We keep getting asked for a straight B-flat soprano saxophone by advanced students and working players who double on it, and we don't have one. I'd like you to design it, without the mouthpiece. We'd build about 300 a year. It has to play written low B-flat to high F at A = 440 with the standard saxophone fingering, so nobody relearns anything. I'd like every note within 25 cents before the player corrects it. Players bring their own mouthpieces, and soprano shanks are bored 14 mm. They must be able to slide them to tune.

It goes into a case in one piece: 700 mm long at most, with the bell no wider than 95 mm. The right thumb carries the whole weight, so keep it under 1.3 kg. No key should need more than 5 N to play, and nothing may leak when someone blows hard, which is about 5 kPa in the tube. It lives with wet breath and sweaty hands, and any repairer should be able to strip and adjust it with hand tools.

It also gets treated badly. Allow 30 N on the right thumb's support, 30 N sideways at the mouthpiece end when a mouthpiece is twisted on, and 100 N on one edge of the bell when it's put down hard. A little finger can jab its keys with 20 N, and the side of the right hand can put 40 N on its own. None of that should leave a bend. We're a small wind-instrument workshop with sheet, tube and machine work, soldering, polishing and lacquering in house. Foundries, forges, platers, moulders and cutting services are close by, and the usual instrument-trade suppliers deliver to us.

The designer's answer:

**How long, how wide, how many holes**

The low B-flat sounds at 208 Hz. A cone resonates like an open pipe as long as the cone carried on to its point. I take an included angle of 3.5° and a bore radius of 24.6 mm projected to the bell's plane. The point then lies 24.6 / tan 1.75° = 805 mm away. With 15 mm of end correction that gives 345 / (2 × 0.82) = 210 Hz, slightly sharp. The mouthpiece replaces the last 170 mm, so the tube is 635 mm long.

That fits the 700 mm case whole. A detachable neck would add a tenon, a receiver and a place to leak for no gain, so the tube is one soldered piece.

Carried on straight, the cone would be 12.0 mm outside at the tip and 13.8 mm 30 mm lower down. A 14 mm shank would leave no room there for a seal. From 575 mm up I therefore draw the neck down to a seat of 11.35 to 10.75 mm and glue 1.5 mm cork round it. The cork runs from 13.8 to 14.4 mm over 30 mm, so a mouthpiece starts freely and tightens as it slides.

Standard fingering asks for 22 tone holes and two octave vents. The tone holes run from 23 mm bore at the bell to 4.5 mm near the top, since the bore tunes the note.

**The tube**

The wall is 0.8 mm C260 brass, which makes the tube about 0.42 kg. A 1.0 mm wall would put another 0.1 kg on the thumb. A 0.6 mm wall leaves too little to share between two pieces at a lap.

The bell opens from 49 mm to 85 mm within 30 mm of length. Rolled sheet won't stretch that far, so the bell is spun from a disc and its edge is rolled over a 1.5 mm wire. The body and neck are sheet, wrapped and silver-soldered along a 3 mm scarfed seam. I divide them at 455 mm, where the bore radius is 10.7 mm. Ordinary bending rolls close a sheet to about that, and the neck is wrapped on a mandrel.

The three pieces join on 4 mm laps inside the wall thickness, so bore and outside run on smoothly. At the neck lap the spigot is 0.40 mm thick at its root. The mouthpiece load gives 30 × 180 / 148 = 36 MPa there, against 125 MPa yield for annealed brass.

Tone-hole rims could be pulled up out of the wall. That needs tooling for 13 different bores and thins an 0.8 mm sheet. At 300 a year I prefer chimneys turned from C360 tube, saddled and silver-soldered on. Their rims stand 2.5 mm above the wall and can be faced flat.

Solders go in falling order of melting point: seams, laps, chimneys, then soft solder for posts, saddles and cradles. No joint lets go while the next is made.

**Twenty-seven keys**

Each key is a 4 mm hinge tube or shaft with flat arms that carry a cup, a touch or both, silver-soldered together. Arms are laser-cut from 2.5 mm brass sheet, or 3 mm for the four rocking keys and under the G-sharp touch, and 4 mm under the C-sharp and high E touches. The low B touch's arm is 3 mm 304 stainless steel, because the touches beside it leave no room for enough brass. It is silver-soldered like the others, but with a flux for stainless steel and a solder that contains nickel, because sweat can creep under the usual solder on this steel and loosen the joint. Cups are spun.

Short keys are reamed tubes, 2.5 mm bore, on ground 2.47 mm stainless rods. The low B-flat key is 278 mm long, and reaming 2.5 mm that deep is 111 diameters. It would also be 15% less stiff than a solid bar. Long keys are therefore solid shafts, drilled 3.5 mm deep at each end and carried on pivot screws.

The three shafts from the left little finger's touches lie 13° and 15° apart. Separate posts would stand 3.4 and 4.0 mm apart at the wall, with feet 7 mm wide. One bracket carries all three instead, 22.5 mm from the B-flat touch arm. A 20 N jab at that touch's outer edge bends the shaft to 66 MPa and twists it to 48 MPa, together 106 MPa.

The standard fingering needs some keys to shut others. Stacking corks between arms would do it, but corks settle unevenly and the linked pad then leaks. I use 4 mm bars behind the hinges and bridges over the cups, with ten M2.5 regulating screws. F, E and D shut the F-sharp cup. A and B shut the small C cup, and A also shuts bis. The F-sharp bridge holds G-sharp and bis down, and the low B-flat touch takes low B with it.

One thumb lever must choose between two octave vents. Two levers would break the fingering. A floating rocker on the thumb lever does the choosing: if G holds the lower octave key shut, the rocker opens the upper one. It has 0.5 mm of free play so that the upper pad always seats.

**Springs that hold against breath**

I design the normally shut pads for 6 kPa, a fifth above hard blowing. On the 17 mm low C-sharp hole that is 227 mm² × 0.006 = 1.4 N. Twenty-three needle springs are wedged in the posts, from 0.4 to 1.6 mm wire. The thickest has a 52 mm reach, because low C-sharp needs force without a steep rise. The four keys that rock on hinges across the body have no post in line with them, so they get flat springs with their tips in greased cradles.

**Bought parts and building order**

I buy pads, shell buttons, the M1.6 spring screws and the rocker's retaining clip. Rollers are turned from acetal.

1. Form bell, body and neck, cut the holes and solder the laps.
2. Solder on chimneys and vents, then posts, bracket, saddles, cradles and thumb fittings, with each row of posts threaded on a jig rod.
3. Solder the keys, then buff and lacquer, with bearings and threads masked.
4. Fit pads, shell buttons, corks, rollers and flat springs; wedge in the needles.
5. Mount the stacks first, then the right-hand, side, palm and octave keys and G, then the bell keys and the little finger's levers. Low B and B-flat hook into each other and go on as a pair.
6. Fit the rocker, glue on the tip cork, check for leaks and regulate.

**Check against the brief**

- Length 635 mm of 700, bell 85 mm of 95: met.
- Mass about 1.1 kg of 1.3: met. There is no strap ring, so the thumb carries all of it.
- Range and fingering: keys and holes for every note are there. From high E-flat up the notes depend on the player, so they need playing tests.
- Tuning within 25 cents: missed on my estimate, to be tested. Low B-flat comes out 44 cents sharp, middle D 27 sharp, and upper C with the middle finger 35 flat; side C is true. A longer bell is the first remedy for low B-flat, and the case has room. For upper C the hole under the B cup must grow or move up the body, and for middle D the low C hole must shrink or move down. Both changes shift neighbouring notes, so the amounts have to be worked out and played on a trial body.
- Mouthpiece: met; the cork passes 14 mm after 10 mm.
- Key force under 5 N: not shown, because the B-flat touch passes by only 0.3 N on an estimate. The B-flat touch has to seat both bell pads. With 1.1 mm needles it would take about 6 N, of which the springs are 3.0 N. The bell keys therefore have 0.9 mm needles with more preload. At full travel these give 16.4 and 17.0 N mm, and low B's counts for three quarters at the B-flat touch: (16.4 + 0.75 × 17.0) / 17 = 1.7 N. That leaves about 6 − 1.3 = 4.7 N. The needles start the cups with 9 and 11 N mm against about 6 and 8 N mm of weight, so the cups rise more slowly. Low C-sharp is next at 3.9 N. At the other extreme bis needs only 0.1 to 0.3 N and may feel loose. All are estimates to be tested. If the B-flat touch measures over 5 N on a trial body, it needs softer bell pads or a longer lever.
- No leak at 5 kPa: to be tested; I estimate that the weakest normally shut pad lifts at 6.1 kPa.
- Thumb support, 30 N: met. At the hook's end, 30 × 16 / 12 = 40 MPa against 125 MPa yield.
- Mouthpiece end, 30 N: met, 36 MPa at the lap. Where the G hole cuts the tube it sees about 31 MPa, and three times that at the hole's edge is still under 125 MPa.
- Bell edge, 100 N: to be tested. The bell's spigot sees only about 10 MPa, but the 0.8 mm flare also bends locally under the load, and I have no sum for that. It has to be worked out before release; if it passes the yield, the flare needs thicker sheet or a stiffer rim.
- Little finger, 20 N: missed by the low B cup's arm, which is 3.5 × 2.5 mm, and by the foot of the G-sharp touch's arm. A jab at the touch's outer edge puts 20 × 35 × 29 / 32 / 5.1 = 124 MPa on it, and its bend adds more. The B-flat key's touch and cup arms see about 107 MPa before their bends count. The G-sharp foot is 3.5 × 3 mm and stops the whole jab: 20 × 48 × 10 / 13 / 6.1 = 121 MPa in bending and 6 MPa in compression. All four arms must be 4 mm thick, which brings them to between 67 and 95 MPa. The shafts stay under 110 MPa. A G-sharp arm of 4.6 × 2.5 mm would see 20 × 52 / 8.8 = 118 MPa, and its bend would take that past the 125 MPa yield. At 5.6 × 3 mm it sees 20 × 52 / 15.7 = 66 MPa, or about 95 MPa with its bend and the load at the touch's corner. The C-sharp touch overhangs its arm by 11.5 mm, which would put about 185 MPa on 2.5 mm brass. The 4 mm arm sees 20 × 28.7 / 8.2 = 70 MPa, 79 in its bend, and 20 × 11.5 / 9.3 = 25 MPa sideways, together about 105 MPa. The low B touch overhangs by 21 mm, and a 3.5 × 3 mm brass arm would see about 200 MPa. The steel arm is 4 × 3 mm. At the worst point of the touch's rounded edge it sees 20 × 33 / 8 = 83 MPa, 100 in its bend, and 20 × 19 / 6 = 63 MPa sideways, together about 165 MPa against 205 MPa yield.
- Side of the hand, 40 N: met for side C and side B-flat, not shown for high E. A 4.6 mm deep lever for side C would see about 138 MPa with the load at the outer end of its touch, above annealed yield. It is 5.6 mm deep and sees 40 × 36.4 / 15.7 = 93 MPa. The shorter side B-flat lever is 4.6 mm deep and sees 40 × 26 / 10.6 = 98 MPa. On high E, a touch that overhung a 2.5 mm arm by 19 mm would twist it to about 150 MPa of shear. The arm is 4 mm thick and the touch overhangs it by 14 mm. The twist of 40 × 14 = 560 N mm makes 53 MPa of shear and the bending 40 × 13.5 / 8.2 = 66 MPa, together about 115 MPa. Its shaft stays under 120 MPa. That is too near the yield to rely on: a soldered trial key must take 40 N at both ends of its touch, or its arms and shaft must be thicker.
- Breath and sweat: brass under lacquer and stainless pins, to be proved in use. The steel springs are only blued and can rust unless they are oiled; if they do in a sweat trial, they must change to stainless wire.
- Hand-tool service: met; rods, pivots and regulating screws are all slotted.

Two more points stay open. The low B-flat touch is a long stretch from the G button; players must try it, and the table must move up if they can't reach. The C-sharp and B touches pass with only about half a millimetre between them; if they rub under a jab, one must be narrower.

The model that follows still has the short bell, the old hole positions and the four thin arms of the little finger's keys. Please don't release it for production until all of these are changed, because each one misses a figure in your brief.

design.py (build123d, millimetres) builds the pieces and their assembly, and ends with product, the parts list, where each made piece names the folder of its shop programs. Its other words: bodies: what moves as one, the first standing still; joins: how the copies of a body hold; joints: a tree, each at 0 in the pose drawn; stops: copies that meet at the end of a range; followers: pushed along until they touch; springs: their two ends; order: each copy with the way it comes from, and how far; show: about six seconds of the product at work; stands: false if it is held, hung or bolted down; yearly: how many are made in a year; spec: the ratings, loads, sizes and flows of such a product. Part 1 of 2:

FILE: design.py
"""Straight B-flat soprano saxophone, without mouthpiece.

Places on the body: s runs along the wall from the bell, a round the body from the line of the
finger holes (positive toward the player's left hand), h out from the wall.
"""
from collections import defaultdict
from math import asin, atan2, copysign, cos, degrees, hypot, radians, sin, sqrt, tan

from build123d import *


# Body
LENGTH, BELL_D, TAPER, CONE_R = 635, 85, 1.75, 25.4  # CONE_R: the outside of the cone, carried on to the bell's plane
WALL = 0.8
FLARE_R, FLARE_ANGLE, BEAD_D = 18, 75, 3.1
RIM_WIRE_D, BEAD_WRAP = 1.5, 250
BELL_L, NECK_AT = 30, 455  # bell and neck are silver-soldered (Ag 244) into the body's ends and buffed flush
END_LAP = 4  # their spigots and the body's sockets lie within the wall, so that outside and bore run on smoothly
SEAM_LAP = 3  # the scarfed seam of body and neck takes a harder silver solder (Ag 212), which later heats leave solid
KNEE = 575  # from here the neck is drawn down to the cork's seat, which keeps the octaves true
CORK_L, CORK_T, CORK_TIP_D, CORK_D = 30, 1.5, 13.8, 14.4  # tapered for the 14 mm shank bore of a soprano mouthpiece
LIE, ROLL = 2.1, 20

# Tone holes, by the key that covers them: s, a, pad, and the bore, which tunes the note
HOLES = {
    "Low Bb": (63, 12, 34, 23), "Low B": (103, 12, 34, 22), "Low C sharp": (141, 0, 30, 17), "Low C": (180, -105, 26, 18), "Eb": (203, 28, 26, 18),
    "D": (239, 0, 24, 20), "E": (268, 0, 22, 17), "F": (297, 0, 22, 18), "F sharp": (325, 0, 20, 13), "G sharp": (347, 0, 16, 12),
    "G": (373, 0, 20, 16), "A": (397, 0, 16, 12), "Bis": (419, 0, 14, 9), "B": (440, 0, 16, 12), "C": (467, 0, 10, 4.5),
    "Palm D": (483, 88, 10, 5), "Palm Eb": (494, 48, 10, 5), "High E": (498, -15, 10, 6), "Palm F": (518, 168, 10, 4.5),
    "Side F sharp": (302, -132, 14, 10), "Side Bb": (385, -100, 16, 12), "Side C": (433, -135, 14, 10),
    "Lower octave": (511, -88, 8, 4), "Upper octave": (564, -50, 8, 4),
}
RIM_H, CHIMNEY_WALL = 2.5, 1  # a chimney stands on the wall, centred by a plug while it is silver-soldered (Ag 156)
VENT_HOLE, VENT_D, VENT_SEAT, VENT_BORE, VENT_DEEP = 4, 6, 3.4, 1.6, 2
SMALL_CUP_T, LARGE_CUP_T, LARGE_PAD = 0.8, 1, 20
PAD_SEAT = 0.02  # each pad is floated on hot shellac until it meets its rim all round
CUP_CORNER, CUP_SKIRT, PAD_PROUD, CROWN = 1.2, 2.2, 0.8, 2  # the crown's radius is CROWN x the pad
SOLDER, CUT_PLAY = 0.1, 0.2  # play of a machined and of a laser-cut seat; keys are silver-soldered, posts, saddles and cradles soft-soldered

# Hinges along the body: a, h, s of the posts, and whether the keys turn on a rod or between pivot screws
BRACKET_AT, BRACKET_STEM, BRACKET_FOOT = 335.5, 5, 15  # one bracket under the little finger's table bears the three long shafts
HINGES = {
    "low Bb": (53, 21, (53, BRACKET_AT), "pivots"),
    "low B": (66, 17, (92, BRACKET_AT), "pivots"),
    "C sharp lever": (81, 17, (161, BRACKET_AT), "pivots"),
    "low C sharp": (42, 13, (132, 184), "rod"),
    "low C": (-16, 13, (168, 222), "rod"),
    "lower stack": (50, 13, (231, 260, 289, 318, 342, 364), "rod"),
    "G sharp lever": (100, 13, (373, 342), "rod"),
    "side F sharp": (-62, 13, (247, 313), "rod"),
    "G": (-49, 17, (367, 516), "pivots"),
    "upper stack": (-58, 10, (484, 461, 402, 376), "rod"),
    "high E": (-82, 17, (368, 503), "pivots"),
    "octave": (-130, 10, (518, 494, 449), "rod"),
    "upper octave": (-95, 10, (571, 523), "rod"),
    "palm F": (120, 10, (407, 523), "pivots"),
}
BALL_D, POST_W, NECK_D, STEM_D, FOOT_D, FOOT_T = 5.5, 4, 3.2, 4.2, 7, 1.2
BELL_END, BELL_FOOT_D = 170, 9  # the tall posts at the bell end take knocks, and stand on wider feet
TUBE_D, TUBE_BORE, ROD_D, ROD_THREAD, END_PLAY = 4, 2.5, 2.47, 2, 0.1  # ground rods in reamed bores
PIVOT_THREAD, PIVOT_HEAD, PIVOT_HEAD_T = 2.5, 3.8, 1.5
PIN_D, PIN_BORE, PIN_L, PIN_DEEP = 1.95, 2, 2.3, 3.5  # a short pin lets a long shaft flex without binding
PITCH = {1.6: 0.35, 2: 0.4, 2.5: 0.45}
RELIEF, SLOT_W, SLOT_DEEP = 0.9, 0.5, 0.7

# Keys
ARM_T, LEVER_T, STOUT_T, HUB_D, LIMB_W, LEVER_W, DEEP_W, ANKLE = 2.5, 3, 4, 6.8, 3.5, 4.6, 5.6, 2
RIB_END, RIB_TIP, RIB_SEAT = -0.7, 0.8, 1.7  # where an arm ends on its cup, as a share of the crown; its point; its height under a pearl
BAR_D, EYE_D, BUMPER_D, BUMPER_T, STOP_L = 3, 6, 3.5, 1, 6
LINK_D, LINK_END, OUTRIGGER = 4, 3, 10  # the bars that link keys, and the room for their second tubes
CRANK_R, CRANK_HEADING, CRANK_REACH = 8, -20, 23  # the bent end of the bis bar
PEARL_D, BIS_PEARL_D, PEARL_T, HOLDER_WALL, HOLDER_T, HOLDER_FLOOR, HOLDER_EDGE = 13, 9.5, 2, 0.8, 2.8, 1.2, 0.6
PEARL_PLAY = 0.25
TOUCH_T, TOUCH_EDGE = 3, 1
LARGE_TOUCH, SMALL_TOUCH, TABLE_TOUCH, SIDE_TOUCH, PALM_TOUCH = (22, 13), (18, 13), (26, 13), (22, 10), (21, 10)
PALM_T, PALM_EDGE = 5, 3
ROLLER_D, ROLLER_L, ROLLER_BORE, ROLLER_PLAY, CHEEK, AXLE_D, AXLE_L, AXLE_THREAD = 4.5, 10, 1.7, 0.2, 3.8, 1.6, 17.5, 4
BRIDGE_T, STUD_D, STUD_H, STUD_PIN, REGULATOR = 3, 4.5, 4.5, 3, (2.5, 6)

# Needle springs: wire, reach from post to catch, degrees of preload, and how far under the hinge they lie
SPRINGS = {
    "Light spring": (0.6, 17, 2, 4.5), "Medium spring": (0.9, 21, 2, 4.5), "Strong spring": (1.1, 26, 2.2, 4.5), "Stack spring": (1.1, 21, 1.3, 4.5),
    "Heavy spring": (1.3, 26, 2.7, 5), "Eb spring": (1.3, 48, 5.5, 9), "C sharp lever spring": (1.6, 52, 5, 9),  # these keep the large pads shut against 6 kPa
    "G spring": (1.2, 21, 1.4, 4.5),  # holds the lower octave key shut against both octave springs
    "G sharp spring": (0.6, 17, 5.3, 4.5), "C sharp spring": (0.9, 35, 4.8, 4.5), "Lower octave spring": (0.4, 17, 5, 4.5),  # these still press when their cups are open
    "Upper octave spring": (0.9, 43, 6, 4.5), "Low Bb spring": (0.9, 26, 3.4, 4.5), "Low B spring": (0.9, 26, 4.2, 4.5),  # the two bell keys' springs are soft, since one touch works both
}
LIGHT, MEDIUM, STRONG, STACK, HEAVY, *_ = SPRINGS
SPRING_ROOT, SPRING_TIP, SPRING_SET, SPRING_BEND_R, CATCH_W = (-0.9, 2), 1.5, 2, 6, 2  # a tip ends just past its catch, clear of the next spring's root
SPRING_FLAT, SPRING_FLEX = 0.7, 9  # length of the hammered root; degrees that a spring is flexed to go in

# Rocking keys and their flat springs
SADDLE_H, SADDLE_T, SADDLE_SPAN, SADDLE_BASE, PALM_SADDLE_R, SIDE_SADDLE_R = 9, 5, 12, 1.8, 11.4, 14.8
LEAVES = {"Flat spring": (0.4, 10.5, 3.5), "Palm flat spring": (0.3, 11.5, 4.5)}  # strip, reach from hinge to tip, degrees of preload
LEAF_W, LEAF_ROOT, LEAF_R = 3.5, (-11, -6), 3
LEAF_SCREW, LEAF_SCREW_AT = (1.6, 3), -8.5
CRADLE_L, CRADLE_WALL, CRADLE_H, CRADLE_R, LEAF_SLIDE = 3, 1.2, 2.2, 15.1, 1  # each tip slides in a greased cradle, which spares the body's wall

# Octave rocker, in the section of the octave hinge
ROCKER_AT, ROCKER_ANGLE, ROCKER_PIVOT, ROCKER_PIN, ROCKER_JOURNAL, CLIP_GROOVE, CLIP_W = 528, 160, 6.5, 13, 2.45, 1.5, 0.5
NOSE_PLAY = 0.5  # free play under the rocker, so that the upper pad always seats

# Thumb fittings
REST_AT, REST_D, REST_H = (436, 150), 14, 13.7
HOOK_AT, HOOK_W, HOOK_T, HOOK_L, HOOK_R, HOOK_ANGLE, HOOK_TIP = (250, 200), 18, 2, 22, 11, 90, 4
HOOK_FOOT_D, HOOK_FOOT_H, HOOK_CORNER = 12, 2.5, 3.5

BASE = (Align.CENTER, Align.CENTER, Align.MIN)
TOP = (Align.CENTER, Align.CENTER, Align.MAX)
POSE = Pos(0, 0, BELL_D / 2) * Rot(X=-90 - LIE) * Rot(Z=ROLL - 90)


def radius(s):
    return CONE_R - s * sin(radians(TAPER))


def cone_r(z):
    return CONE_R - z * tan(radians(TAPER))


def on_body(s, a, h=0):
    """x points to the bell, y round the body, z out of the wall."""
    return Rot(Z=a) * Pos(CONE_R, 0, 0) * Rot(Y=90 - TAPER) * Pos(-s, 0, h)


def polar(r, angle):
    return Vector(r * cos(radians(angle)), r * sin(radians(angle)))


def at(place, *point):
    return (place * Pos(*point)).position


def way(place, *direction):
    return at(place, *direction) - place.position


# ---------------------------------------------------------------- body

def socket_d(z):
    """Halves the wall over the lap that ends at that height."""
    return round(2 * cone_r(z - END_LAP / 2) - WALL, 1)


def spigot(z):
    """Turns down the piece in hand over the lap that ends at that height. It seats on its shoulder."""
    with BuildSketch(Plane.XY.offset(z)) as ring:
        Circle(CONE_R)
        Circle((socket_d(z) - SOLDER) / 2, mode=Mode.SUBTRACT)
    extrude(ring.sketch, -END_LAP, mode=Mode.SUBTRACT)


def bead_centre():
    return Vector(BELL_D / 2 - BEAD_D / 2, BEAD_D / 2)


def bell_line(offset, rolled=True):
    """The wall at that offset from the bore, from the body to the end of the rim, as (r, z)."""
    bead_r, flare_r = BEAD_D / 2 - offset, FLARE_R + WALL - offset
    lip = bead_centre() - polar(bead_r, FLARE_ANGLE)
    flare = polar(flare_r, TAPER) - polar(flare_r, FLARE_ANGLE)
    down = polar(1, FLARE_ANGLE - 90)
    run = (lip.X - flare.X - cone_r(lip.Y - flare.Y) + WALL - offset) / (down.X + down.Y * tan(radians(TAPER)))
    end = lip - down * run
    with BuildLine() as line:
        Line((cone_r(BELL_L) - WALL + offset, BELL_L), end - flare)
        RadiusArc(end - flare, end, -flare_r)
        Line(end, lip)
        if rolled:
            CenterArc(bead_centre(), bead_r, FLARE_ANGLE + 180, BEAD_WRAP)
        else:
            Line(lip, lip + down * radians(BEAD_WRAP) * (BEAD_D - WALL) / 2)
    return line.wire()


def make_bell(rolled=True):
    """Spun from a disc. The rim is rolled over a wire."""
    inner, outer = bell_line(0, rolled), bell_line(WALL, rolled)
    with BuildPart() as part:
        with BuildSketch(Plane.XZ):
            with BuildLine():
                add([inner, outer])
                Line(inner @ 0, outer @ 0)
                Line(inner @ 1, outer @ 1)
            make_face()
        revolve(axis=Axis.Z)
        spigot(BELL_L)
    return part.part


def make_cone(low, high, seat=False):
    """Sheet, wrapped, lapped and silver-soldered along its back. It laps the piece below low. seat: its end is drawn down for the cork."""
    outer = [(cone_r(z), z) for z in (low - END_LAP, KNEE if seat else high)]
    outer += [(d / 2 - CORK_T - SOLDER / 4, z) for d, z in ((CORK_D, high - CORK_L), (CORK_TIP_D, high)) if seat]
    with BuildPart() as part:
        with BuildSketch(Plane.XZ):
            Polygon(*outer, *[(r - WALL, z) for r, z in reversed(outer)], align=None)
        revolve(axis=Axis.Z)
        if low == NECK_AT:
            spigot(low)
        else:
            for z in (low, high):
                with Locations((0, 0, z - END_LAP / 2)):
                    Cylinder(socket_d(z) / 2, END_LAP + 2 * SOLDER, mode=Mode.SUBTRACT)
        for s, a, _, hole in HOLES.values():
            if low < s < high:
                with Locations(on_body(s, a, 1)):
                    Cylinder(hole / 2, radius(s), align=TOP, mode=Mode.SUBTRACT)
    return part.part


def make_rim_wire():
    with BuildPart() as part:
        Torus(bead_centre().X, RIM_WIRE_D / 2)
    return part.part


def make_tip_cork():
    """A strip, glued round the neck; its scarf and its sanded edge are not drawn"""
    with BuildPart() as part:
        Cone(CORK_D / 2, CORK_TIP_D / 2, CORK_L, align=BASE)
        Cone(CORK_D / 2 - CORK_T, CORK_TIP_D / 2 - CORK_T, CORK_L, align=BASE, mode=Mode.SUBTRACT)
    return part.part


def hollow(r, top=0):
    """Cuts the body's curve, along x, out of the underside of the piece in hand."""
    with Locations((0, 0, top - r)):
        Cylinder(r, 2 * r, rotation=(0, 90, 0), mode=Mode.SUBTRACT)


def sag(r, d):
    return r - sqrt(r * r - d * d / 4)


def make_chimney(bore, r):
    """r: its saddle, which sets the rim's height and plane."""
    d = bore + 2 * CHIMNEY_WALL
    with BuildPart() as part:
        with Locations((0, 0, RIM_H)):
            Cylinder(d / 2, RIM_H + sag(r, d), align=TOP)
            Hole(bore / 2)
        hollow(r)
    return part.part


def make_vent():
    with BuildPart() as part:
        Cylinder(VENT_D / 2, RIM_H, align=BASE)
        chamfer(part.edges().sort_by(Axis.Z)[-1], (VENT_D - VENT_SEAT) / 2)
        Cylinder((VENT_HOLE - SOLDER) / 2, VENT_DEEP, align=TOP)
        Hole(VENT_BORE / 2)
    return part.part


def post_profile(h, foot, r):
    """Foot, tapered stem and ball, as (r, z)."""
    neck, low = h - sqrt(BALL_D**2 - NECK_D**2) / 2, -sag(r, foot)
    with BuildLine() as line:
        Polyline((0, low), (foot / 2, low), (foot / 2, FOOT_T - 0.4), (STEM_D / 2, FOOT_T + 0.6), (NECK_D / 2, neck))
        RadiusArc((NECK_D / 2, neck), (0, h + BALL_D / 2), -BALL_D / 2)
        Line((0, h + BALL_D / 2), (0, low))
    return Face(line.wire())


def make_post(h, bore, wire, drop, foot, r):
    """The hinge runs along x. wire, drop: the hole in which a needle spring is wedged, if any. r: the hollow under the foot."""
    with BuildPart() as part:
        revolve(Plane.XZ * post_profile(h, foot, r), Axis.Z)
        hollow(r)
        with Locations(Plane.YZ * Pos(0, h, POST_W / 2), Plane.YZ * Pos(0, h, -POST_W / 2 - 1)):
            Cylinder(BALL_D / 2, 1, align=BASE, mode=Mode.SUBTRACT)
        for d, z in [(bore, h), (wire, h - drop)]:
            if d:
                with Locations(Plane.YZ * Pos(0, z)):
                    Cylinder(d / 2, FOOT_D, mode=Mode.SUBTRACT)
    return part.part


def bracket_place():
    return on_body(BRACKET_AT, *HINGES["low B"][:2]) * Location(Plane.YZ)


def bracket_eyes():
    """z runs along each shaft."""
    return [bracket_place().inverse() * on_body(BRACKET_AT, a, h) * Location(Plane.YZ) for a, h, posts, _ in HINGES.values() if BRACKET_AT in posts]


def bracket_outline():
    """Three eyes in a row, on a stem and a curved foot."""
    eyes, r = [Vector(eye.position.X, eye.position.Y) for eye in bracket_eyes()], radius(BRACKET_AT) + SOLDER / 4
    centre = Vector(0, -HINGES["low B"][1] - radius(BRACKET_AT))
    top = (eyes[1] + eyes[2]) / 2
    foot = centre + (top - centre).normalized() * r
    with BuildSketch() as sketch:
        with Locations(centre):
            Circle(r + SADDLE_BASE)
        with Locations(foot):
            Circle(BRACKET_FOOT / 2, mode=Mode.INTERSECT)
        add([band(eyes, width=BALL_D), band([foot, top], width=BRACKET_STEM)])
        with Locations(centre):
            Circle(r, mode=Mode.SUBTRACT)
    return sketch.face()


def make_bracket():
    with BuildPart() as part:
        extrude(bracket_outline(), POST_W / 2, both=True)
        with Locations(bracket_eyes()):
            Cylinder(PIVOT_THREAD / 2, 2 * POST_W, mode=Mode.SUBTRACT)
    return part.part


def saddle_outline(r):
    """Two block-headed cheeks on one curved foot; the hinge runs along x."""
    inside = (SADDLE_SPAN - POST_W) / 2
    with BuildSketch() as sketch:
        with Locations((0, -SADDLE_H - r)):
            Circle(r + SADDLE_BASE)
        Rectangle(2 * inside, 2 * (SADDLE_H + 2), mode=Mode.INTERSECT)
        Polygon((inside, 0), (inside, -BALL_D / 2), (inside - 1.5, -SADDLE_H - 2), (inside + 1.5, -SADDLE_H - 2), (inside + NECK_D, 0), align=None)
        with Locations((SADDLE_SPAN / 2, 0)):
            RectangleRounded(POST_W, BALL_D, 0.8)
        mirror(about=Plane.YZ)
        with Locations((0, -SADDLE_H - r)):
            Circle(r, mode=Mode.SUBTRACT)
    return sketch.face()


def make_saddle(r):
    with BuildPart() as part:
        extrude(saddle_outline(r), SADDLE_T / 2, both=True)
        with Locations(Plane.YZ):
            Cylinder(TUBE_BORE / 2, SADDLE_SPAN, align=TOP, mode=Mode.SUBTRACT)
            Cylinder(ROD_THREAD / 2, SADDLE_SPAN, align=BASE, mode=Mode.SUBTRACT)
    return part.part


def cradle_outline():
    """A channel on a curved foot; the spring lies along z."""
    slot = LEAF_W + 2 * CUT_PLAY
    with BuildSketch() as sketch:
        Rectangle(slot + 2 * CRADLE_WALL, 2 * CRADLE_H)
        with Locations((0, CRADLE_WALL)):
            Rectangle(slot, CRADLE_H, align=(Align.CENTER, Align.MIN), mode=Mode.SUBTRACT)
        with Locations((0, -CRADLE_R)):
            Circle(CRADLE_R, mode=Mode.SUBTRACT)
    return sketch.face()


def make_cradle():
    with BuildPart() as part:
        extrude(cradle_outline(), CRADLE_L / 2, both=True)
    return part.part


def rest_profile():
    low = -sag(radius(REST_AT[0]), FOOT_D + 1)
    with BuildLine() as line:
        Polyline((0, low), (FOOT_D / 2 + 0.5, low), (FOOT_D / 2 + 0.5, REST_H - 6), (REST_D / 2, REST_H - 3), (REST_D / 2, REST_H - 1))
        RadiusArc((REST_D / 2, REST_H - 1), (REST_D / 2 - 1, REST_H), -1)
        Polyline((REST_D / 2 - 1, REST_H), (0, REST_H), (0, low))
    return Face(line.wire())


def make_thumb_rest():
    with BuildPart() as part:
        revolve(Plane.XZ * rest_profile(), Axis.Z)
        hollow(radius(REST_AT[0]))
    return part.part


def make_hook_foot():
    with BuildPart() as part:
        with Locations((0, 0, HOOK_FOOT_H)):
            Cylinder(HOOK_FOOT_D / 2, HOOK_FOOT_H + sag(radius(HOOK_AT[0]), HOOK_FOOT_D), align=TOP)
        hollow(radius(HOOK_AT[0]))
    return part.part


def bent_strip(flat, r, angle, tip, t, w):
    """Flat from x = -flat to 0 on z = 0, then bent up."""
    with BuildPart() as part:
        with BuildSketch(Plane.XZ):
            with BuildLine():
                base = Line((-flat, t / 2), (0, t / 2))
                bend = JernArc(base @ 1, base % 1, r + t / 2, angle)
                PolarLine(bend @ 1, tip, angle)
            trace(line_width=t)
        extrude(amount=w / 2, both=True)
    return part.part


def make_thumb_hook():
    with BuildPart() as part:
        add(bent_strip(HOOK_L, HOOK_R, HOOK_ANGLE, HOOK_TIP, HOOK_T, HOOK_W))
        fillet(part.edges().filter_by(Axis.Z).group_by(Axis.X)[0], HOOK_W / 2 - 1)
        fillet(part.edges().group_by(Axis.Z)[-1].filter_by(Axis.X), HOOK_CORNER)
    return part.part


# ---------------------------------------------------------------- hinges and springs

def make_tube(length):
    with BuildPart() as part:
        Cylinder(TUBE_D / 2, length, align=BASE)
        Hole(TUBE_BORE / 2)
    return part.part


def make_shaft(length):
    with BuildPart() as part:
        Cylinder(TUBE_D / 2, length, align=BASE)
        with Locations((0, 0, PIN_DEEP), (0, 0, length)):
            Cylinder(PIN_BORE / 2, PIN_DEEP, align=TOP, mode=Mode.SUBTRACT)
    return part.part


def stepped(steps):
    """A turned pin from z = 0 upward: (diameter, length) for each step."""
    with BuildPart() as part:
        z = 0
        for d, length in steps:
            with Locations((0, 0, z)):
                Cylinder(d / 2, length, align=BASE)
            z += length
    return part.part


def slotted(steps):
    with BuildPart() as part:
        add(stepped(steps))
        Box(SLOT_W, TUBE_D, SLOT_DEEP, align=BASE, mode=Mode.SUBTRACT)
    return part.part


def rod_steps(span):
    return [(ROD_D, span), (ROD_THREAD - 0.5, RELIEF), (ROD_THREAD, POST_W - RELIEF)]


def pivot_steps():
    return [(PIVOT_HEAD, PIVOT_HEAD_T), (PIN_D, RELIEF), (PIVOT_THREAD, POST_W - RELIEF - 0.2), (PIN_D, PIN_L)]

def make_rod(span):
    return slotted(rod_steps(span))


def make_pivot_screw():
    return slotted(pivot_steps())


def make_axle():
    return slotted([(AXLE_D, AXLE_L)])


def spring_line(name):
    """From its root in the post along z, leaning toward x, where it presses."""
    with BuildLine(Plane.XZ) as line:
        root = Line((0, SPRING_ROOT[0]), (0, SPRING_ROOT[1]))
        bend = JernArc(root @ 1, root % 1, SPRING_BEND_R, -SPRING_SET)
        Line(bend @ 1, bend @ 1 + bend % 1 * (SPRINGS[name][1] + SPRING_TIP - SPRING_ROOT[1]))
    return line.wire()


def make_spring(name):
    """Its root is hammered flat. The taper cuts into the post, so that it holds whatever the hole's size, and cannot turn."""
    d = SPRINGS[name][0]
    with BuildPart() as part:
        with BuildSketch(Plane.XY.offset(SPRING_ROOT[0]).rotated((0, 0, 90))):
            Circle(d / 2)
        with BuildSketch(Plane.XY.offset(SPRING_ROOT[0] - 1.2 * d).rotated((0, 0, 90))):
            Ellipse(0.98 * d, 0.2 * d)
        loft()
        faces = part.faces().sort_by(Axis.Z)
        extrude(faces[0], SPRING_FLAT)
        sweep(faces[-1], spring_line(name))
    return part.part


def leaf_bend(name):
    """The angle and the length of the leg that reaches the cradle."""
    t, tip, _ = LEAVES[name]
    run, drop = tip - LEAF_ROOT[1], SADDLE_H - HUB_D / 2 - t - CRADLE_WALL
    angle = degrees(atan2(drop, run - 0.5))
    return angle, (drop - LEAF_R * (1 - cos(radians(angle)))) / sin(radians(angle))

def make_flat_spring(name):
    with BuildPart() as part:
        add(bent_strip(LEAF_ROOT[1] - LEAF_ROOT[0], LEAF_R, *leaf_bend(name), LEAVES[name][0], LEAF_W))
        with Locations((LEAF_SCREW_AT - LEAF_ROOT[1], 0)):
            Hole(LEAF_SCREW[0] / 2 + 0.1)
    return part.part


def make_spring_screw():
    """ISO 7045 M1.6 x 3"""
    with BuildPart() as part:
        Cylinder(1.6, 1.3, align=BASE)
        fillet(part.edges().sort_by(Axis.Z)[-1], 0.6)
        Cylinder(LEAF_SCREW[0] / 2, LEAF_SCREW[1], align=TOP)
        with Locations(Pos(0, 0, 1.3), Pos(0, 0, 1.3) * Rot(Z=90)):
            Box(1.6, 0.35, 0.7, align=TOP, mode=Mode.SUBTRACT)
    return part.part


# ---------------------------------------------------------------- keys

def cup_t(pad):
    return LARGE_CUP_T if pad >= LARGE_PAD else SMALL_CUP_T


def crown(pad):
    """Outside of a cup whose pad meets the rim at z = 0: the height of its sphere's centre, its radius, and the angle of its shoulder."""
    r = CROWN * pad - CUP_CORNER
    shoulder = asin(((pad + SOLDER) / 2 - CUP_CORNER) / r)
    return CUP_SKIRT - r * cos(shoulder), CROWN * pad + cup_t(pad), degrees(shoulder)


def cup_line(pad, offset, low):
    """Crown, corner and skirt at that offset from the cup's inside, as (r, z)."""
    centre, _, shoulder = crown(pad)
    corner = ((pad + SOLDER) / 2 - CUP_CORNER, CUP_SKIRT)
    with BuildLine() as line:
        CenterArc((0, centre), CROWN * pad + offset, 90, -shoulder)
        arc = CenterArc(corner, CUP_CORNER + offset, 90 - shoulder, shoulder - 90)
        Line(arc @ 1, ((arc @ 1).X, low))
    return line.wire()


def dome(pad, offset, low):
    line = cup_line(pad, offset, low)
    with BuildPart() as part:
        with BuildSketch(Plane.XZ):
            with BuildLine():
                add(line)
                Polyline(line @ 1, (0, low), line @ 0)
            make_face()
        revolve(axis=Axis.Z)
    return part.part


def make_cup(pad):
    with BuildPart() as part:
        add(dome(pad, cup_t(pad), PAD_PROUD))
        add(dome(pad, 0, 0), mode=Mode.SUBTRACT)
    return part.part


def make_pad(pad):
    """Leather over felt and card, with its bed of shellac."""
    return dome(pad, -SOLDER / 2, -PAD_SEAT)


def make_holder(d):
    with BuildPart() as part:
        Cylinder(d / 2 + HOLDER_WALL, HOLDER_T, align=BASE)
        chamfer(part.edges().sort_by(Axis.Z)[0], HOLDER_EDGE)
        with Locations((0, 0, HOLDER_FLOOR)):
            Cylinder((d + PEARL_PLAY) / 2, HOLDER_T, align=BASE, mode=Mode.SUBTRACT)
    return part.part


def make_pearl(d):
    with BuildPart() as part:
        Cylinder(d / 2, PEARL_T, align=BASE)
        fillet(part.edges().sort_by(Axis.Z)[-1], 0.4)
        with Locations((0, 0, PEARL_T - 0.4 + 3 * d)):
            Sphere(3 * d, rotation=(90, 0, 0), mode=Mode.SUBTRACT)
    return part.part


def make_bumper():
    return stepped([(BUMPER_D, BUMPER_T)])


def make_stop_cork():
    with BuildPart() as part:
        Box(STOP_L, LEVER_T, BUMPER_T, align=BASE)
    return part.part


def half_round(w, d):
    """Straight along +y, round toward -y."""
    with BuildSketch() as sketch:
        Rectangle(w, d)
        fillet(sketch.vertices().group_by(Axis.Y)[0], min(w / 2 - 0.5, d - ROLLER_D))
        fillet(sketch.vertices().group_by(Axis.Y)[-1], 1.2)
    return sketch.face()


def teardrop(length, w):
    """Round toward +x."""
    with BuildSketch() as sketch:
        with BuildLine():
            nose = CenterArc((length / 2 - w * 0.4, 0), w * 0.4, -65, 130)
            tail = CenterArc((-length / 2 + w * 0.32, 0), w * 0.32, 115, 130)
            SagittaArc(tail @ 0, nose @ 1, w * 0.17)
            SagittaArc(nose @ 0, tail @ 1, w * 0.17)
        make_face()
    return sketch.face()


def oblong(length, w):
    with BuildSketch() as sketch:
        RectangleRounded(length, w, w / 3)
    return sketch.face()


def make_touch(outline, size, t=TOUCH_T, edge=TOUCH_EDGE):
    with BuildPart() as part:
        extrude(outline(*size), t, dir=(0, 0, 1))
        fillet(part.edges().group_by(Axis.Z)[-1], edge)
    return part.part


def axle_place(w, d):
    """z runs along the axle, from the edge where it goes in."""
    return Pos(-w / 2, d / 2 - ROLLER_D / 2 - 0.2, TOUCH_T / 2) * Rot(Y=90)


def notch(w, d):
    with BuildSketch() as sketch:
        with Locations((CHEEK - w / 2, d / 2)):
            Rectangle(ROLLER_L + 2 * ROLLER_PLAY, 2 * ROLLER_D + 1, align=(Align.MIN, Align.CENTER))
    return sketch.face()


def make_roller_touch(w, d):
    with BuildPart() as part:
        add(make_touch(half_round, (w, d)))
        extrude(notch(w, d), TOUCH_T, dir=(0, 0, 1), mode=Mode.SUBTRACT)
        with Locations(axle_place(w, d)):
            Cylinder(ROLLER_BORE / 2, CHEEK, align=BASE, mode=Mode.SUBTRACT)
            Cylinder(AXLE_D / 2, w, align=BASE, mode=Mode.SUBTRACT)
    return part.part


def make_roller():
    with BuildPart() as part:
        Cylinder(ROLLER_D / 2, ROLLER_L, align=BASE)
        chamfer(part.edges().filter_by(GeomType.CIRCLE), 0.5)
        Hole(ROLLER_BORE / 2)
    return part.part


def band(points, bow=0, width=LIMB_W):
    """A limb through the points. Its last stretch is straight (bow 0), bowed to the left by bow, or runs on in a tangent arc (None)."""
    with BuildSketch() as sketch:
        with BuildLine():
            for p, q in zip(points[:-2], points[1:-1]):
                Line(p, q)
            if bow is None:
                TangentArc(*points[-2:], tangent=points[-2] - points[-3])
            elif bow:
                SagittaArc(*points[-2:], bow)
            else:
                Line(*points[-2:])
            offset(amount=width / 2)
        make_face()
    return sketch.face()


def block(place, length, high):
    """Lies under the face whose outward side is the place's y."""
    with BuildSketch() as sketch:
        with Locations(place):
            Rectangle(length, high, align=(Align.CENTER, Align.MAX))
    return sketch.face()


def rib(frame, pad, seat):
    """The end of an arm that lies on a cup: it runs out to a point, or ends in a flat seat for a pearl. frame: x toward the hinge, y up from the crown's centre."""
    _, r, shoulder = crown(pad)
    on = lambda share, lift=0: polar(r + SOLDER / 3 + lift, 90 - share * shoulder)
    knee, half = knee_of(pad), Vector(0, LIMB_W / 2)
    with BuildSketch() as sketch:
        with BuildLine():
            ThreePointArc(on(RIB_END), on(0), on(1))
            Polyline(on(1), knee - half, knee + half)
            if seat:
                Polyline(knee + half, (on(0.3).X, r + seat), (on(RIB_END).X, r + seat), on(RIB_END))
            else:
                ThreePointArc(knee + half, on(0.2, 2), on(RIB_END, 0.5))
                Line(on(RIB_END, 0.5), on(RIB_END))
        make_face()
    return frame * sketch.face()


def knee_of(pad):
    _, r, shoulder = crown(pad)
    return polar(r - CUP_CORNER - cup_t(pad), 90 - shoulder) + Vector(3.6, 2.6)


def arm_outline(name):
    arm = ARMS[name]
    with BuildSketch() as sketch:
        Circle(HUB_D / 2)
        for shape, *sizes in arm.shapes:
            add(shape(*sizes))
        for eye, bar in arm.eyes:
            with Locations(eye):
                Circle((bar + EYE_D - BAR_D) / 2)
                Circle((bar + CUT_PLAY) / 2, mode=Mode.SUBTRACT)
        Circle((TUBE_D + CUT_PLAY) / 2, mode=Mode.SUBTRACT)
    return sketch.face()


def make_arm(name):
    """A flat arm: a hub for the tube, and the limbs that its key gives it."""
    arm = ARMS[name]
    with BuildPart() as part:
        extrude(arm_outline(name), arm.t / 2, both=True)
        if arm.point:
            tip, angle = arm.point
            with Locations([tip * Rot(X=flip) * Pos(0, 0, RIB_TIP / 2) * Rot(Y=-angle) * Pos(-1, 0) for flip in (0, 180)]):
                Box(30, 20, arm.t, align=(Align.MIN, Align.CENTER, Align.MIN), mode=Mode.SUBTRACT)
        if arm.leaf:
            with Locations(Plane.XZ * Pos(LEAF_SCREW_AT, 0)):
                Cylinder(LEAF_SCREW[0] / 2, 2 * HUB_D, mode=Mode.SUBTRACT)
    return part.part


def make_bar(length):
    return stepped([(BAR_D, length)])


def crank_line(length):
    """Down the body along z, then bent to lie across it."""
    across = polar(1, CRANK_HEADING)
    with BuildLine() as line:
        leg = Line((0, 0, 0), (0, 0, length - CRANK_R))
        bend = TangentArc(leg @ 1, across * CRANK_R + (0, 0, length), tangent=(0, 0, 1))
        Line(bend @ 1, bend @ 1 + across * CRANK_REACH)
    return line.wire()


def make_link(length, screws, cranked):
    """A bar, tapped across for the regulating screws."""
    with BuildPart() as part:
        with BuildSketch():
            Circle(LINK_D / 2)
        if cranked:
            sweep(path=crank_line(length))
        else:
            extrude(amount=length)
        with Locations([Plane.XZ * Pos(0, z) for z in screws]):
            Cylinder(REGULATOR[0] / 2, 2 * LINK_D, mode=Mode.SUBTRACT)
    return part.part


def bridge_outline(*screws):
    """screws: how far each lies from the stud."""
    ends = [Vector(-x, 0) for x in (0, *screws)]
    with BuildSketch() as sketch:
        for p, q in zip(ends, ends[1:]):
            add(band([p, q], (p - q).length / 12))
        with Locations(ends):
            Circle(EYE_D / 2 + 0.25)
        Circle((STUD_PIN + CUT_PLAY) / 2, mode=Mode.SUBTRACT)
    return sketch.face()


def make_bridge(*screws):
    with BuildPart() as part:
        extrude(bridge_outline(*screws), BRIDGE_T, dir=(0, 0, 1))
        with Locations([(-x, 0) for x in screws]):
            Hole(REGULATOR[0] / 2)
    return part.part


def stud_steps():
    return [(STUD_D, STUD_H), (STUD_PIN, BRIDGE_T + 0.5)]


def make_stud():
    return stepped(stud_steps())


def make_regulator():
    return slotted([REGULATOR])


def rocker_outline():
    """Turns about the origin; its tail on +x lies on the lower key's pin, its nose on -x lifts the upper key."""
    tail, over = ROCKER_PIN - ROCKER_PIVOT, -(BAR_D + LIMB_W) / 2
    with BuildSketch() as sketch:
        add(band([Vector(-ROCKER_PIVOT, 0), Vector(0, 0), Vector(tail / 2, over), Vector(tail + 0.5, over)]))
        Circle(EYE_D / 2 - 0.5)
    return sketch.face()


def make_rocker():
    with BuildPart() as part:
        extrude(rocker_outline(), ARM_T / 2, both=True)
        Hole(TUBE_BORE / 2)
    return part.part


def rocker_pin_steps(length):
    return [(BAR_D, length), (ROCKER_JOURNAL, ARM_T + 2 * END_PLAY), (CLIP_GROOVE, CLIP_W), (ROCKER_JOURNAL, 1)]


def make_rocker_pin(length):
    return stepped(rocker_pin_steps(length))


def make_clip():
    """DIN 6799 1.5"""
    with BuildPart() as part:
        Cylinder(2, 0.4, align=BASE)
        Hole(CLIP_GROOVE / 2)
        Box(2, 1.28, 1, align=(Align.MIN, Align.CENTER, Align.CENTER), mode=Mode.SUBTRACT)
    return part.part


# ---------------------------------------------------------------- where each piece goes

MAKERS, SIZES, PIECES, PLACES, ARMS, KEYS, ANCHORS = {}, {}, {}, defaultdict(list), {}, {}, {}
BODIES, STEPS = defaultdict(list), defaultdict(list)
JOINS, JOINTS, STOPS, FOLLOWERS, SPRUNG = [], [], [], [], []
BRASS = {"material": "brass C260", "finish": "brass"}
TURNED = {"material": "brass C360", "finish": "brass"}
STEEL = {"material": "stainless steel 303", "finish": "stainless steel"}
SHEET_STEEL = {"material": "stainless steel 304", "finish": "stainless steel"}
SPRING = {"material": "spring steel", "finish": "blackened steel", "flexible": True}
CORK = {"material": "cork", "finish": "cork"}


def world(place, *point):
    return [round(v, 4) for v in at(POSE * place, *point)]


def heading(place, *direction):
    return [round(v, 6) for v in way(POSE * place, *direction)]


def thread(male, d, start, end):
    return {"male": male, "d": d, "pitch": PITCH[d], "from": list(start), "to": list(end)}


def put(name, maker, data, place, body="frame", group=None, stage=2, come=(0, 0, 1), travel=15, **joins):
    """Adds a copy: its place, its body, its step in a group (stages: tube, arms, soldered, glued), and what it is joined to."""
    MAKERS[name], *SIZES[name] = maker
    PIECES[name] = data if "bought" in data else {"folder": name.lower().replace(" ", "_").replace(".", "_"), **data}
    PLACES[name].append(POSE * place)
    copy = f"{name}-{len(PLACES[name])}"
    BODIES[body].append(copy)
    STEPS[group or body].append((stage, {"put": [copy], "from": heading(place, *come), "travel": travel}))
    JOINS.extend([copy, other, how] for how, other in joins.items())
    return copy


def facing(point, angle):
    """A place in a section whose y points at that angle, clockwise from straight out."""
    return Pos(point) * Rot(Z=-angle)


class Key:
    """All that turns together on one hinge. In its sections y points away from the body and x round it
    (toward the bell on a rocking key); travel is anticlockwise."""

    def __init__(self, name, hinge, travel, span=None, shut=False, opens=False):
        self.name, self.hinge, self.travel, self.shut, self.opens = name, hinge, travel, shut, opens
        self.rocks = hinge not in HINGES
        KEYS[name] = self
        if self.rocks:
            (self.s, self.a), self.h = hinge, SADDLE_H
            length = round(SADDLE_SPAN - POST_W - 2 * END_PLAY, 1)
            place = self.section(self.s) * Pos(0, 0, length / 2) * Rot(X=180)
        else:
            self.a, self.h, self.posts, _ = HINGES[hinge]
            self.s, length, place = self.between(span or sorted(self.posts))
        self.tube = self.put_tube(length, place, stage=0)
        self.joint = {"name": name, "type": "hinge", "on": "frame", "moves": name, "at": world(place, 0, 0, length / 2),
                      "axis": heading(place, 0, 0, -copysign(1, travel)), "range": [0, abs(travel)]}
        JOINTS.append(self.joint)

    def between(self, span):
        """The upper end, the length and the place of a tube."""
        start, end = (s + side * (END_PLAY + POST_W / 2 * (s in self.posts)) for s, side in zip(span, (1, -1)))
        return end, round(end - start, 1), self.section(start) * Rot(X=180)

    def put_tube(self, length, place, **more):
        title, make = ("Tube", make_tube) if self.rocks or HINGES[self.hinge][3] == "rod" else ("Shaft", make_shaft)
        return put(f"{title} {length:g}", (make, length), TURNED, place, self.name, **more)

    def section(self, s):
        return on_body(s, self.a, self.h) * Location(Plane.XZ if self.rocks else Plane.YZ)

    def arm(self, name, s=None, t=ARM_T, metal=BRASS):
        return Arm(self, f"{self.name} {name}", s, LEVER_T if self.rocks else t, metal=metal)

    def stop(self, moved, *between):
        STOPS.append({"joint": self.name, "at": abs(self.travel) * moved, "between": list(between)})

    def follows(self, *between):
        FOLLOWERS.append({"joint": self.name, "between": list(between), "toward": 1 if self.opens else -1})

class Arm:
    """A flat arm on a key's tube. Each method gives it a limb and puts on what that limb carries."""

    def __init__(self, key, name, s, t, bar=None, metal=BRASS):
        self.key, self.shapes, self.eyes, self.leaf, self.point = key, [], [], False, None
        self.s = key.s if key.rocks else s or HOLES[key.name][0]
        self.t, self.place = t, key.section(self.s)
        if not key.rocks and not s:  # in line with the middle of its cup
            self.place *= Pos(0, 0, self.local(on_body(*HOLES[key.name][:2], RIM_H + 5)).position.Z)
        ARMS[name] = self
        data = {**BRASS, "threads": [thread(False, LEAF_SCREW[0], (LEAF_SCREW_AT, -HUB_D / 2, 0), (LEAF_SCREW_AT, 0.5, 0))]} if key.rocks else metal
        step = dict(stage=1, travel=OUTRIGGER, solder=bar) if bar else dict(stage=1, come=(0, 0, -1), travel=key.s - self.s + 8, solder=key.tube)
        self.copy = put(name, (make_arm, name), data, self.place, key.name, **step)

    def local(self, place):
        return self.place.inverse() * place

    def flat(self, place):
        """A face of another key, as it lies in this arm's plane."""
        point, up = self.local(place).position, way(self.local(place), 0, 1)
        return facing((point.X, point.Y), degrees(atan2(up.X, up.Y)))

    def carry(self, name, maker, data, place, **more):
        return put(name, maker, data, self.place * place, self.key.name, **more)

    def limb(self, *points, bow=0, width=LIMB_W):
        self.shapes.append((band, [Vector(p) for p in points], bow, width))
        return self

    def bumper(self, face, long=False):
        name, make = ("Stop cork", make_stop_cork) if long else ("Bumper", make_bumper)
        self.cork = self.carry(name, (make,), CORK, face * Rot(X=-90), stage=3, travel=3, glue=self.copy)
        return self.cork

    def cup(self, bow=1, pearl=None):
        """The cup and its pad. pearl: its diameter, and how far it sits across and up the body from the cup's middle."""
        key = self.key
        s, a, pad, _ = HOLES[key.name]
        cup = Rot(Z=0 if key.shut else -key.travel) * self.local(on_body(s, a, RIM_H))
        low, r, shoulder = crown(pad)
        centre, up = at(cup, 0, 0, low), way(cup, 0, 0, 1)
        side = -copysign(1, cup.position.X * up.Y - cup.position.Y * up.X)
        self.top = facing((centre.X, centre.Y), degrees(atan2(up.X, up.Y))) * Pos(0, r)
        frame, seat = self.top * Pos(0, -r) * Rot(Y=90 - 90 * side), RIB_SEAT * bool(pearl or key.name == "Lower octave")
        self.shapes.append((rib, frame, pad, seat))
        if not seat:
            self.point = frame * Pos(polar(r, 90 - RIB_END * shoulder)), 4 if pad > 16 else 7
        self.limb(at(frame, *knee_of(pad)), (0, 0), bow=bow * side)
        key.cup_place, self.top = self.place * cup, self.top * Pos(0, seat)
        key.cup = self.carry(f"Cup {pad}", (make_cup, pad), BRASS, cup, come=(0, 0, -1), travel=6, solder=self.copy)
        data = {"bought": f"leather saxophone pad {pad} mm", "material": "leather", "finish": "#8a5a2b leather", "grams": round(pad * pad / 600, 2)}
        key.pad = self.carry(f"Pad {pad}", (make_pad, pad), data, cup, stage=3, come=(0, 0, -1), travel=6, glue=key.cup)
        key.stop(not key.shut, key.pad, RIMS[key.name])
        return self.pearl(self.top * Pos(pearl[1], 0, -pearl[2]) * Rot(X=-90), pearl[0]) if pearl else self

    def pearl(self, place, d=PEARL_D):
        holder = self.carry(f"Pearl holder {d}", (make_holder, d), TURNED, place, solder=self.copy)
        data = {"bought": f"mother-of-pearl key button {d} mm", "material": "shell", "finish": "#c4d8d8 plastic", "grams": round(d * d / 250, 2)}
        self.touch_copy = self.carry(f"Pearl {d}", (make_pearl, d), data, place * Pos(0, 0, HOLDER_FLOOR), stage=3, glue=holder)
        return self

    def seat(self, place, face, far, near, *via, bow=None, width=0):
        """A limb that runs under a touch, from far beyond its middle to near on the hinge's side, and on to the hub. face: the way the touch looks."""
        point = self.local(place).position
        self.face = facing((point.X, point.Y), face if self.key.rocks else face - self.key.a)
        side, w = -copysign(1, self.key.travel), width or (LEVER_W if self.key.rocks else LIMB_W)
        self.limb(at(self.face, side * far, -w / 2), at(self.face, -side * near, -w / 2), *via, (0, 0), bow=bow, width=w)
        self.spot = self.face * Pos(0, 0, point.Z) * Rot(X=-90)
        return self

    def button(self):
        return self.pearl(self.spot)

    def touch(self, name, turn=0):
        maker = TOUCHES[name]
        self.touch_copy = self.carry(name, maker, BRASS, self.spot * Rot(Z=turn), solder=self.copy)
        return self

    def roller_touch(self, name, size, turn=0):
        key, place = self.key, self.spot * Rot(Z=turn)
        axle, tapped = axle_place(*size), CHEEK + ROLLER_L + 2 * ROLLER_PLAY
        data = {**BRASS, "threads": [thread(False, AXLE_D, at(axle, 0, 0, tapped), at(axle, 0, 0, size[0]))]}
        self.touch_copy = self.carry(name, (make_roller_touch, *size), data, place, solder=self.copy)
        roller, axle = f"{key.name} roller", self.place * place * axle
        put("Roller", (make_roller,), {"material": "acetal (POM)", "finish": "black plastic"}, axle * Pos(0, 0, CHEEK + ROLLER_PLAY), roller, key.name, 3, (0, 1, 0), 6)
        data = {**STEEL, "threads": [thread(True, AXLE_D, (0, 0, AXLE_L - AXLE_THREAD), (0, 0, AXLE_L))]}
        put("Roller axle", (make_axle,), data, axle, key.name, stage=3, come=(0, 0, -1), travel=AXLE_L + 1, glue=self.touch_copy)  # thread lock
        JOINTS.append({"name": roller, "type": "hinge", "on": key.name, "moves": roller, "at": world(axle, 0, 0, CHEEK + ROLLER_L / 2), "axis": heading(axle, 0, 0, 1)})
        return self

    def foot(self, lean, moved=False, bow=0, long=False):
        """A corked foot, leaning by that angle toward +x, that meets the body at rest or at full travel."""
        key, ray, high = self.key, polar(1, lean - 90), ANKLE + BUMPER_T
        if key.rocks:
            ankle, down, leg = ray * ((high - key.h) / ray.Y), Vector(0, -1), ANKLE
        else:
            centre = Vector(0, -key.h - radius(self.s))
            along = ray.dot(centre)
            ankle = ray * (along - sqrt(max((radius(self.s) + high) ** 2 - centre.length**2 + along**2, 0)))
            down, leg = (centre - ankle).normalized(), (centre - ankle).length - radius(self.s) - BUMPER_T
        sole = Rot(Z=-key.travel * moved) * facing(ankle + down * leg, degrees(atan2(down.X, down.Y)))
        self.limb((0, 0), at(sole, 0, -leg), bow=bow)
        self.shapes.append((block, sole, STOP_L if long else LIMB_W, leg))
        key.stop(moved, self.bumper(sole, long), wall(self.s - ankle.X * key.rocks))
        return self

    def catch(self, spring):
        """The finger on which a needle spring from the nearest post at its reach presses."""
        key, (wire, reach, _, drop) = self.key, SPRINGS[spring]
        post = min(key.posts, key=lambda s: abs(abs(s - self.s) - reach))
        push = copysign(1, key.travel) * (1 if key.opens else -1)
        x = push * ((reach + ARM_T / 2 - SPRING_ROOT[1]) * tan(radians(SPRING_SET)) + (wire + CATCH_W) / 2)
        self.limb((x, 0), (x, -drop - 1), width=CATCH_W)
        place = key.section(post) * Location(Plane((0, -drop), x_dir=(push, 0, 0), z_dir=(0, 0, copysign(1, post - self.s))))
        ANCHORS[key.hinge, post] = spring, place, key
        return self

    def flat_spring(self, name):
        """The spring under this lever, its screw, and its cradle on the body."""
        key, self.leaf, (t, tip, _) = self.key, True, LEAVES[name]
        self.limb((0, (LIMB_W - HUB_D) / 2), (LEAF_ROOT[0] + 0.5, (LIMB_W - HUB_D) / 2))
        self.limb((0, 0), (LEAF_ROOT[0] + 0.5, 0))
        place = Pos(LEAF_ROOT[1], -HUB_D / 2) * Rot(X=90)
        leaf = self.carry(name, (make_flat_spring, name), SPRING, place, stage=3, travel=5)
        screw = place * Pos(LEAF_SCREW_AT - LEAF_ROOT[1], 0, t)
        self.carry("Spring screw", (make_spring_screw,), {"bought": "ISO7045 M1.6x3"}, screw, stage=3, travel=5)
        SPRUNG.append({"copy": leaf, "from": [key.name, world(self.place, LEAF_ROOT[0], -HUB_D / 2)], "to": ["frame", world(self.place, tip, CRADLE_WALL - key.h)]})
        s = key.s - tip + LEAF_SLIDE / 2
        put("Spring cradle", (make_cradle,), BRASS, on_body(s, key.a) * Location(Plane.YZ), come=(0, 1, 0), solder=wall(s))
        return self

    def bar(self, point, s):
        """A plain bar through an eye at that point, up the body to s."""
        self.eyes.append((point, BAR_D))
        length = s - self.s + ARM_T / 2
        self.key.bar = self.carry(f"Bar {length:g}", (make_bar, length), TURNED, Pos(point) * Rot(X=180) * Pos(0, 0, -ARM_T / 2), travel=5, solder=self.copy)
        return self

    def regulator(self, tip, holder):
        """Its tip lies at that place, and its slot along z. It is set, then held by thread lock"""
        data = {**TURNED, "threads": [thread(True, REGULATOR[0], (0, 0, 0), (0, 0, REGULATOR[1]))]}
        return self.carry("Regulating screw", (make_regulator,), data, tip * Pos(0, 0, REGULATOR[1]) * Rot(X=180), stage=3, come=(0, 0, -1), travel=7, glue=holder)

    def link(self, face, drivers, crank_at=None):
        """A bar down the body, with a regulating screw over that face of each driver's arm. The screws start flush, and are run in as the corks settle."""
        key = self.key
        place = self.bar_place = face * Pos(0, BUMPER_T + LINK_D / 2, -self.t / 2)
        self.eye = Vector(place.position.X, place.position.Y)
        self.eyes.append((self.eye, LINK_D))
        screws = [round(self.local(arm.place).position.Z + self.t / 2, 1) for arm in drivers]
        length = self.s + self.t / 2 - crank_at if crank_at else round(max(screws) + LINK_END)
        data = {**(BRASS if crank_at else TURNED), "threads": [thread(False, REGULATOR[0], (0, -LINK_D / 2, z), (0, LINK_D / 2, z)) for z in screws]}
        key.bar = self.carry(f"{key.name} bar", (make_link, length, screws, bool(crank_at)), data, place, travel=length, solder=self.copy)
        key.screws = [self.regulator(place * Pos(0, -LINK_D / 2, z) * Rot(X=-90), key.bar) for z in screws]
        return self

    def outrigger(self, post, side):
        """A second arm and tube, on that side of a post, bear the far end of the bar. Both tubes are soldered on one jig rod."""
        key = self.key
        far = Arm(key, f"{key.name} outrigger", post + side * (OUTRIGGER + POST_W / 2) / 2, ARM_T, bar=key.bar)
        for arm in (self, far):
            arm.limb((0, 0), self.eye)
        far.eyes.append((self.eye, LINK_D))
        key.put_tube(*key.between(sorted((post, post + side * OUTRIGGER)))[1:], stage=1, come=(0, 0, -1), travel=OUTRIGGER, solder=far.copy)
        return self

    def bridge(self, name, stud_at, skew, other, *screws):
        """Reaches up the body from this key's cup and, when that shuts, holds the other key's cup down by its first screw."""
        key, length = self.key, screws[0]
        (low, r, _), (other_low, other_r, _) = crown(HOLES[key.name][2]), crown(HOLES[other.name][2])
        stud = self.local(key.cup_place) * Pos(0, 0, low) * Rot(degrees(stud_at[1] / r), -degrees(stud_at[0] / r), 0) * Pos(0, 0, r) * Rot(Z=skew)
        self.plate = plate = stud * Pos(0, 0, STUD_H)
        centre = at((Rot(Z=key.travel) * plate).inverse() * self.local(other.cup_place), 0, 0, other_low) + Vector(length, 0)
        tip = plate * Pos(-length, 0, centre.Z + sqrt(other_r**2 - max(hypot(centre.X, centre.Y) - BUMPER_D / 2, 0) ** 2) + BUMPER_T)
        post = self.carry("Bridge stud", (make_stud,), TURNED, stud, solder=key.cup)
        data = {**BRASS, "threads": [thread(False, REGULATOR[0], (-x, 0, 0), (-x, 0, BRIDGE_T)) for x in screws]}
        key.bridge = self.carry(name, (make_bridge, *screws), data, plate, solder=post)
        self.corked_screw(tip)
        return self

    def corked_screw(self, tip):
        return self.carry("Bumper", (make_bumper,), CORK, tip * Rot(X=180), stage=3, travel=3, glue=self.regulator(tip, self.key.bridge))


TOUCHES = {"Table touch": (make_touch, half_round, TABLE_TOUCH), "Side touch": (make_touch, oblong, SIDE_TOUCH),
           "Palm touch": (make_touch, teardrop, PALM_TOUCH, PALM_T, PALM_EDGE)}

# The body and what is soldered to it
BELL = put("Bell", (make_bell,), {**BRASS, "set": True}, Pos(), stage=0)
put("Rim wire", (make_rim_wire,), BRASS, Pos(0, 0, BEAD_D / 2), stage=0, travel=BELL_L, crimp=BELL)
BODY = put("Body", (make_cone, BELL_L, NECK_AT), BRASS, Pos(), stage=0, solder=BELL)
NECK = put("Neck", (make_cone, NECK_AT, LENGTH, True), {**BRASS, "set": True}, Pos(), stage=0, solder=BODY)


def wall(s):
    return BODY if s < NECK_AT else NECK


RIMS = {}
for name, (s, a, _, hole) in HOLES.items():
    title, maker = ("Octave vent", (make_vent,)) if "octave" in name else (f"{name} chimney", (make_chimney, hole, round(radius(s) + SOLDER, 1)))
    RIMS[name] = put(title, maker, TURNED, on_body(s, a), solder=wall(s))
put("Thumb rest", (make_thumb_rest,), TURNED, on_body(*REST_AT), solder=BODY)
hook_foot = put("Hook foot", (make_hook_foot,), TURNED, on_body(*HOOK_AT), solder=BODY)
HOOK = put("Thumb hook", (make_thumb_hook,), BRASS, on_body(*HOOK_AT, HOOK_FOOT_H) * Rot(Z=180) * Pos(HOOK_FOOT_D / 2 + 2, 0), solder=hook_foot)


def flank(lean, along):
    """The back of a foot, over which a follower's bar lies."""
    return facing(polar(along, lean - 90), copysign(90, lean) - lean) * Pos(0, LIMB_W / 2)


def table(s, across):
    """A place on the underside of the left little finger's table."""
    return on_body(s, TABLE_A, TABLE_H) * Pos(0, -across)


# Lower stack: D, E and F each lift the bar of the F sharp cup, whose bridge holds G sharp and bis down.
LOWER_TRAVEL, LOWER_LEAN, PEARL_ACROSS, BRIDGE_SCREWS = 11, 30, -5.5, (13, 28.5)
posts, face = HINGES["lower stack"][2], flank(LOWER_LEAN, 9.5)
spans = (posts[0], posts[1] - OUTRIGGER), posts[1:3], posts[2:4]
stack = [Key(name, "lower stack", LOWER_TRAVEL, span).arm("arm").cup(pearl=(PEARL_D, PEARL_ACROSS, 0)).foot(LOWER_LEAN).catch(STACK) for name, span in zip("DEF", spans)]
g_sharp = Key("G sharp", "lower stack", -LOWER_TRAVEL, posts[4:6], shut=True, opens=True)
g_sharp_arm = g_sharp.arm("arm").cup().catch("G sharp spring")
f_sharp = Key("F sharp", "lower stack", LOWER_TRAVEL, posts[3:5])
f_sharp_arm = f_sharp.arm("arm").cup(bow=0.6).catch(LIGHT).link(face, stack).outrigger(posts[1], -1).bridge("G sharp bridge", (4.5, 0), 0, g_sharp, *BRIDGE_SCREWS)
f_sharp.follows(f_sharp.bar, *[arm.bumper(face) for arm in stack])

# Upper stack: A lifts the bars of bis and of the small C cup, B only that of C.
UPPER_TRAVEL, UPPER_LEAN, BIS_LEAN, BIS_B, BIS_CRANK = -10, -42, -108, 429, 358.5
posts, face, bis_face = sorted(HINGES["upper stack"][2]), flank(UPPER_LEAN, 10.5), flank(BIS_LEAN, 5.5)
a_arm = Key("A", "upper stack", UPPER_TRAVEL, (posts[0] + OUTRIGGER, posts[1])).arm("arm").cup(pearl=(PEARL_D, 1.5, 6)).foot(UPPER_LEAN).catch(MEDIUM)
a_arm.limb((0, 0), polar(7, BIS_LEAN - 90))
b_arm = Key("B", "upper stack", UPPER_TRAVEL, (BIS_B, posts[2])).arm("arm").cup(bow=0.8, pearl=(PEARL_D, 1, -1.5)).foot(UPPER_LEAN).catch(MEDIUM)
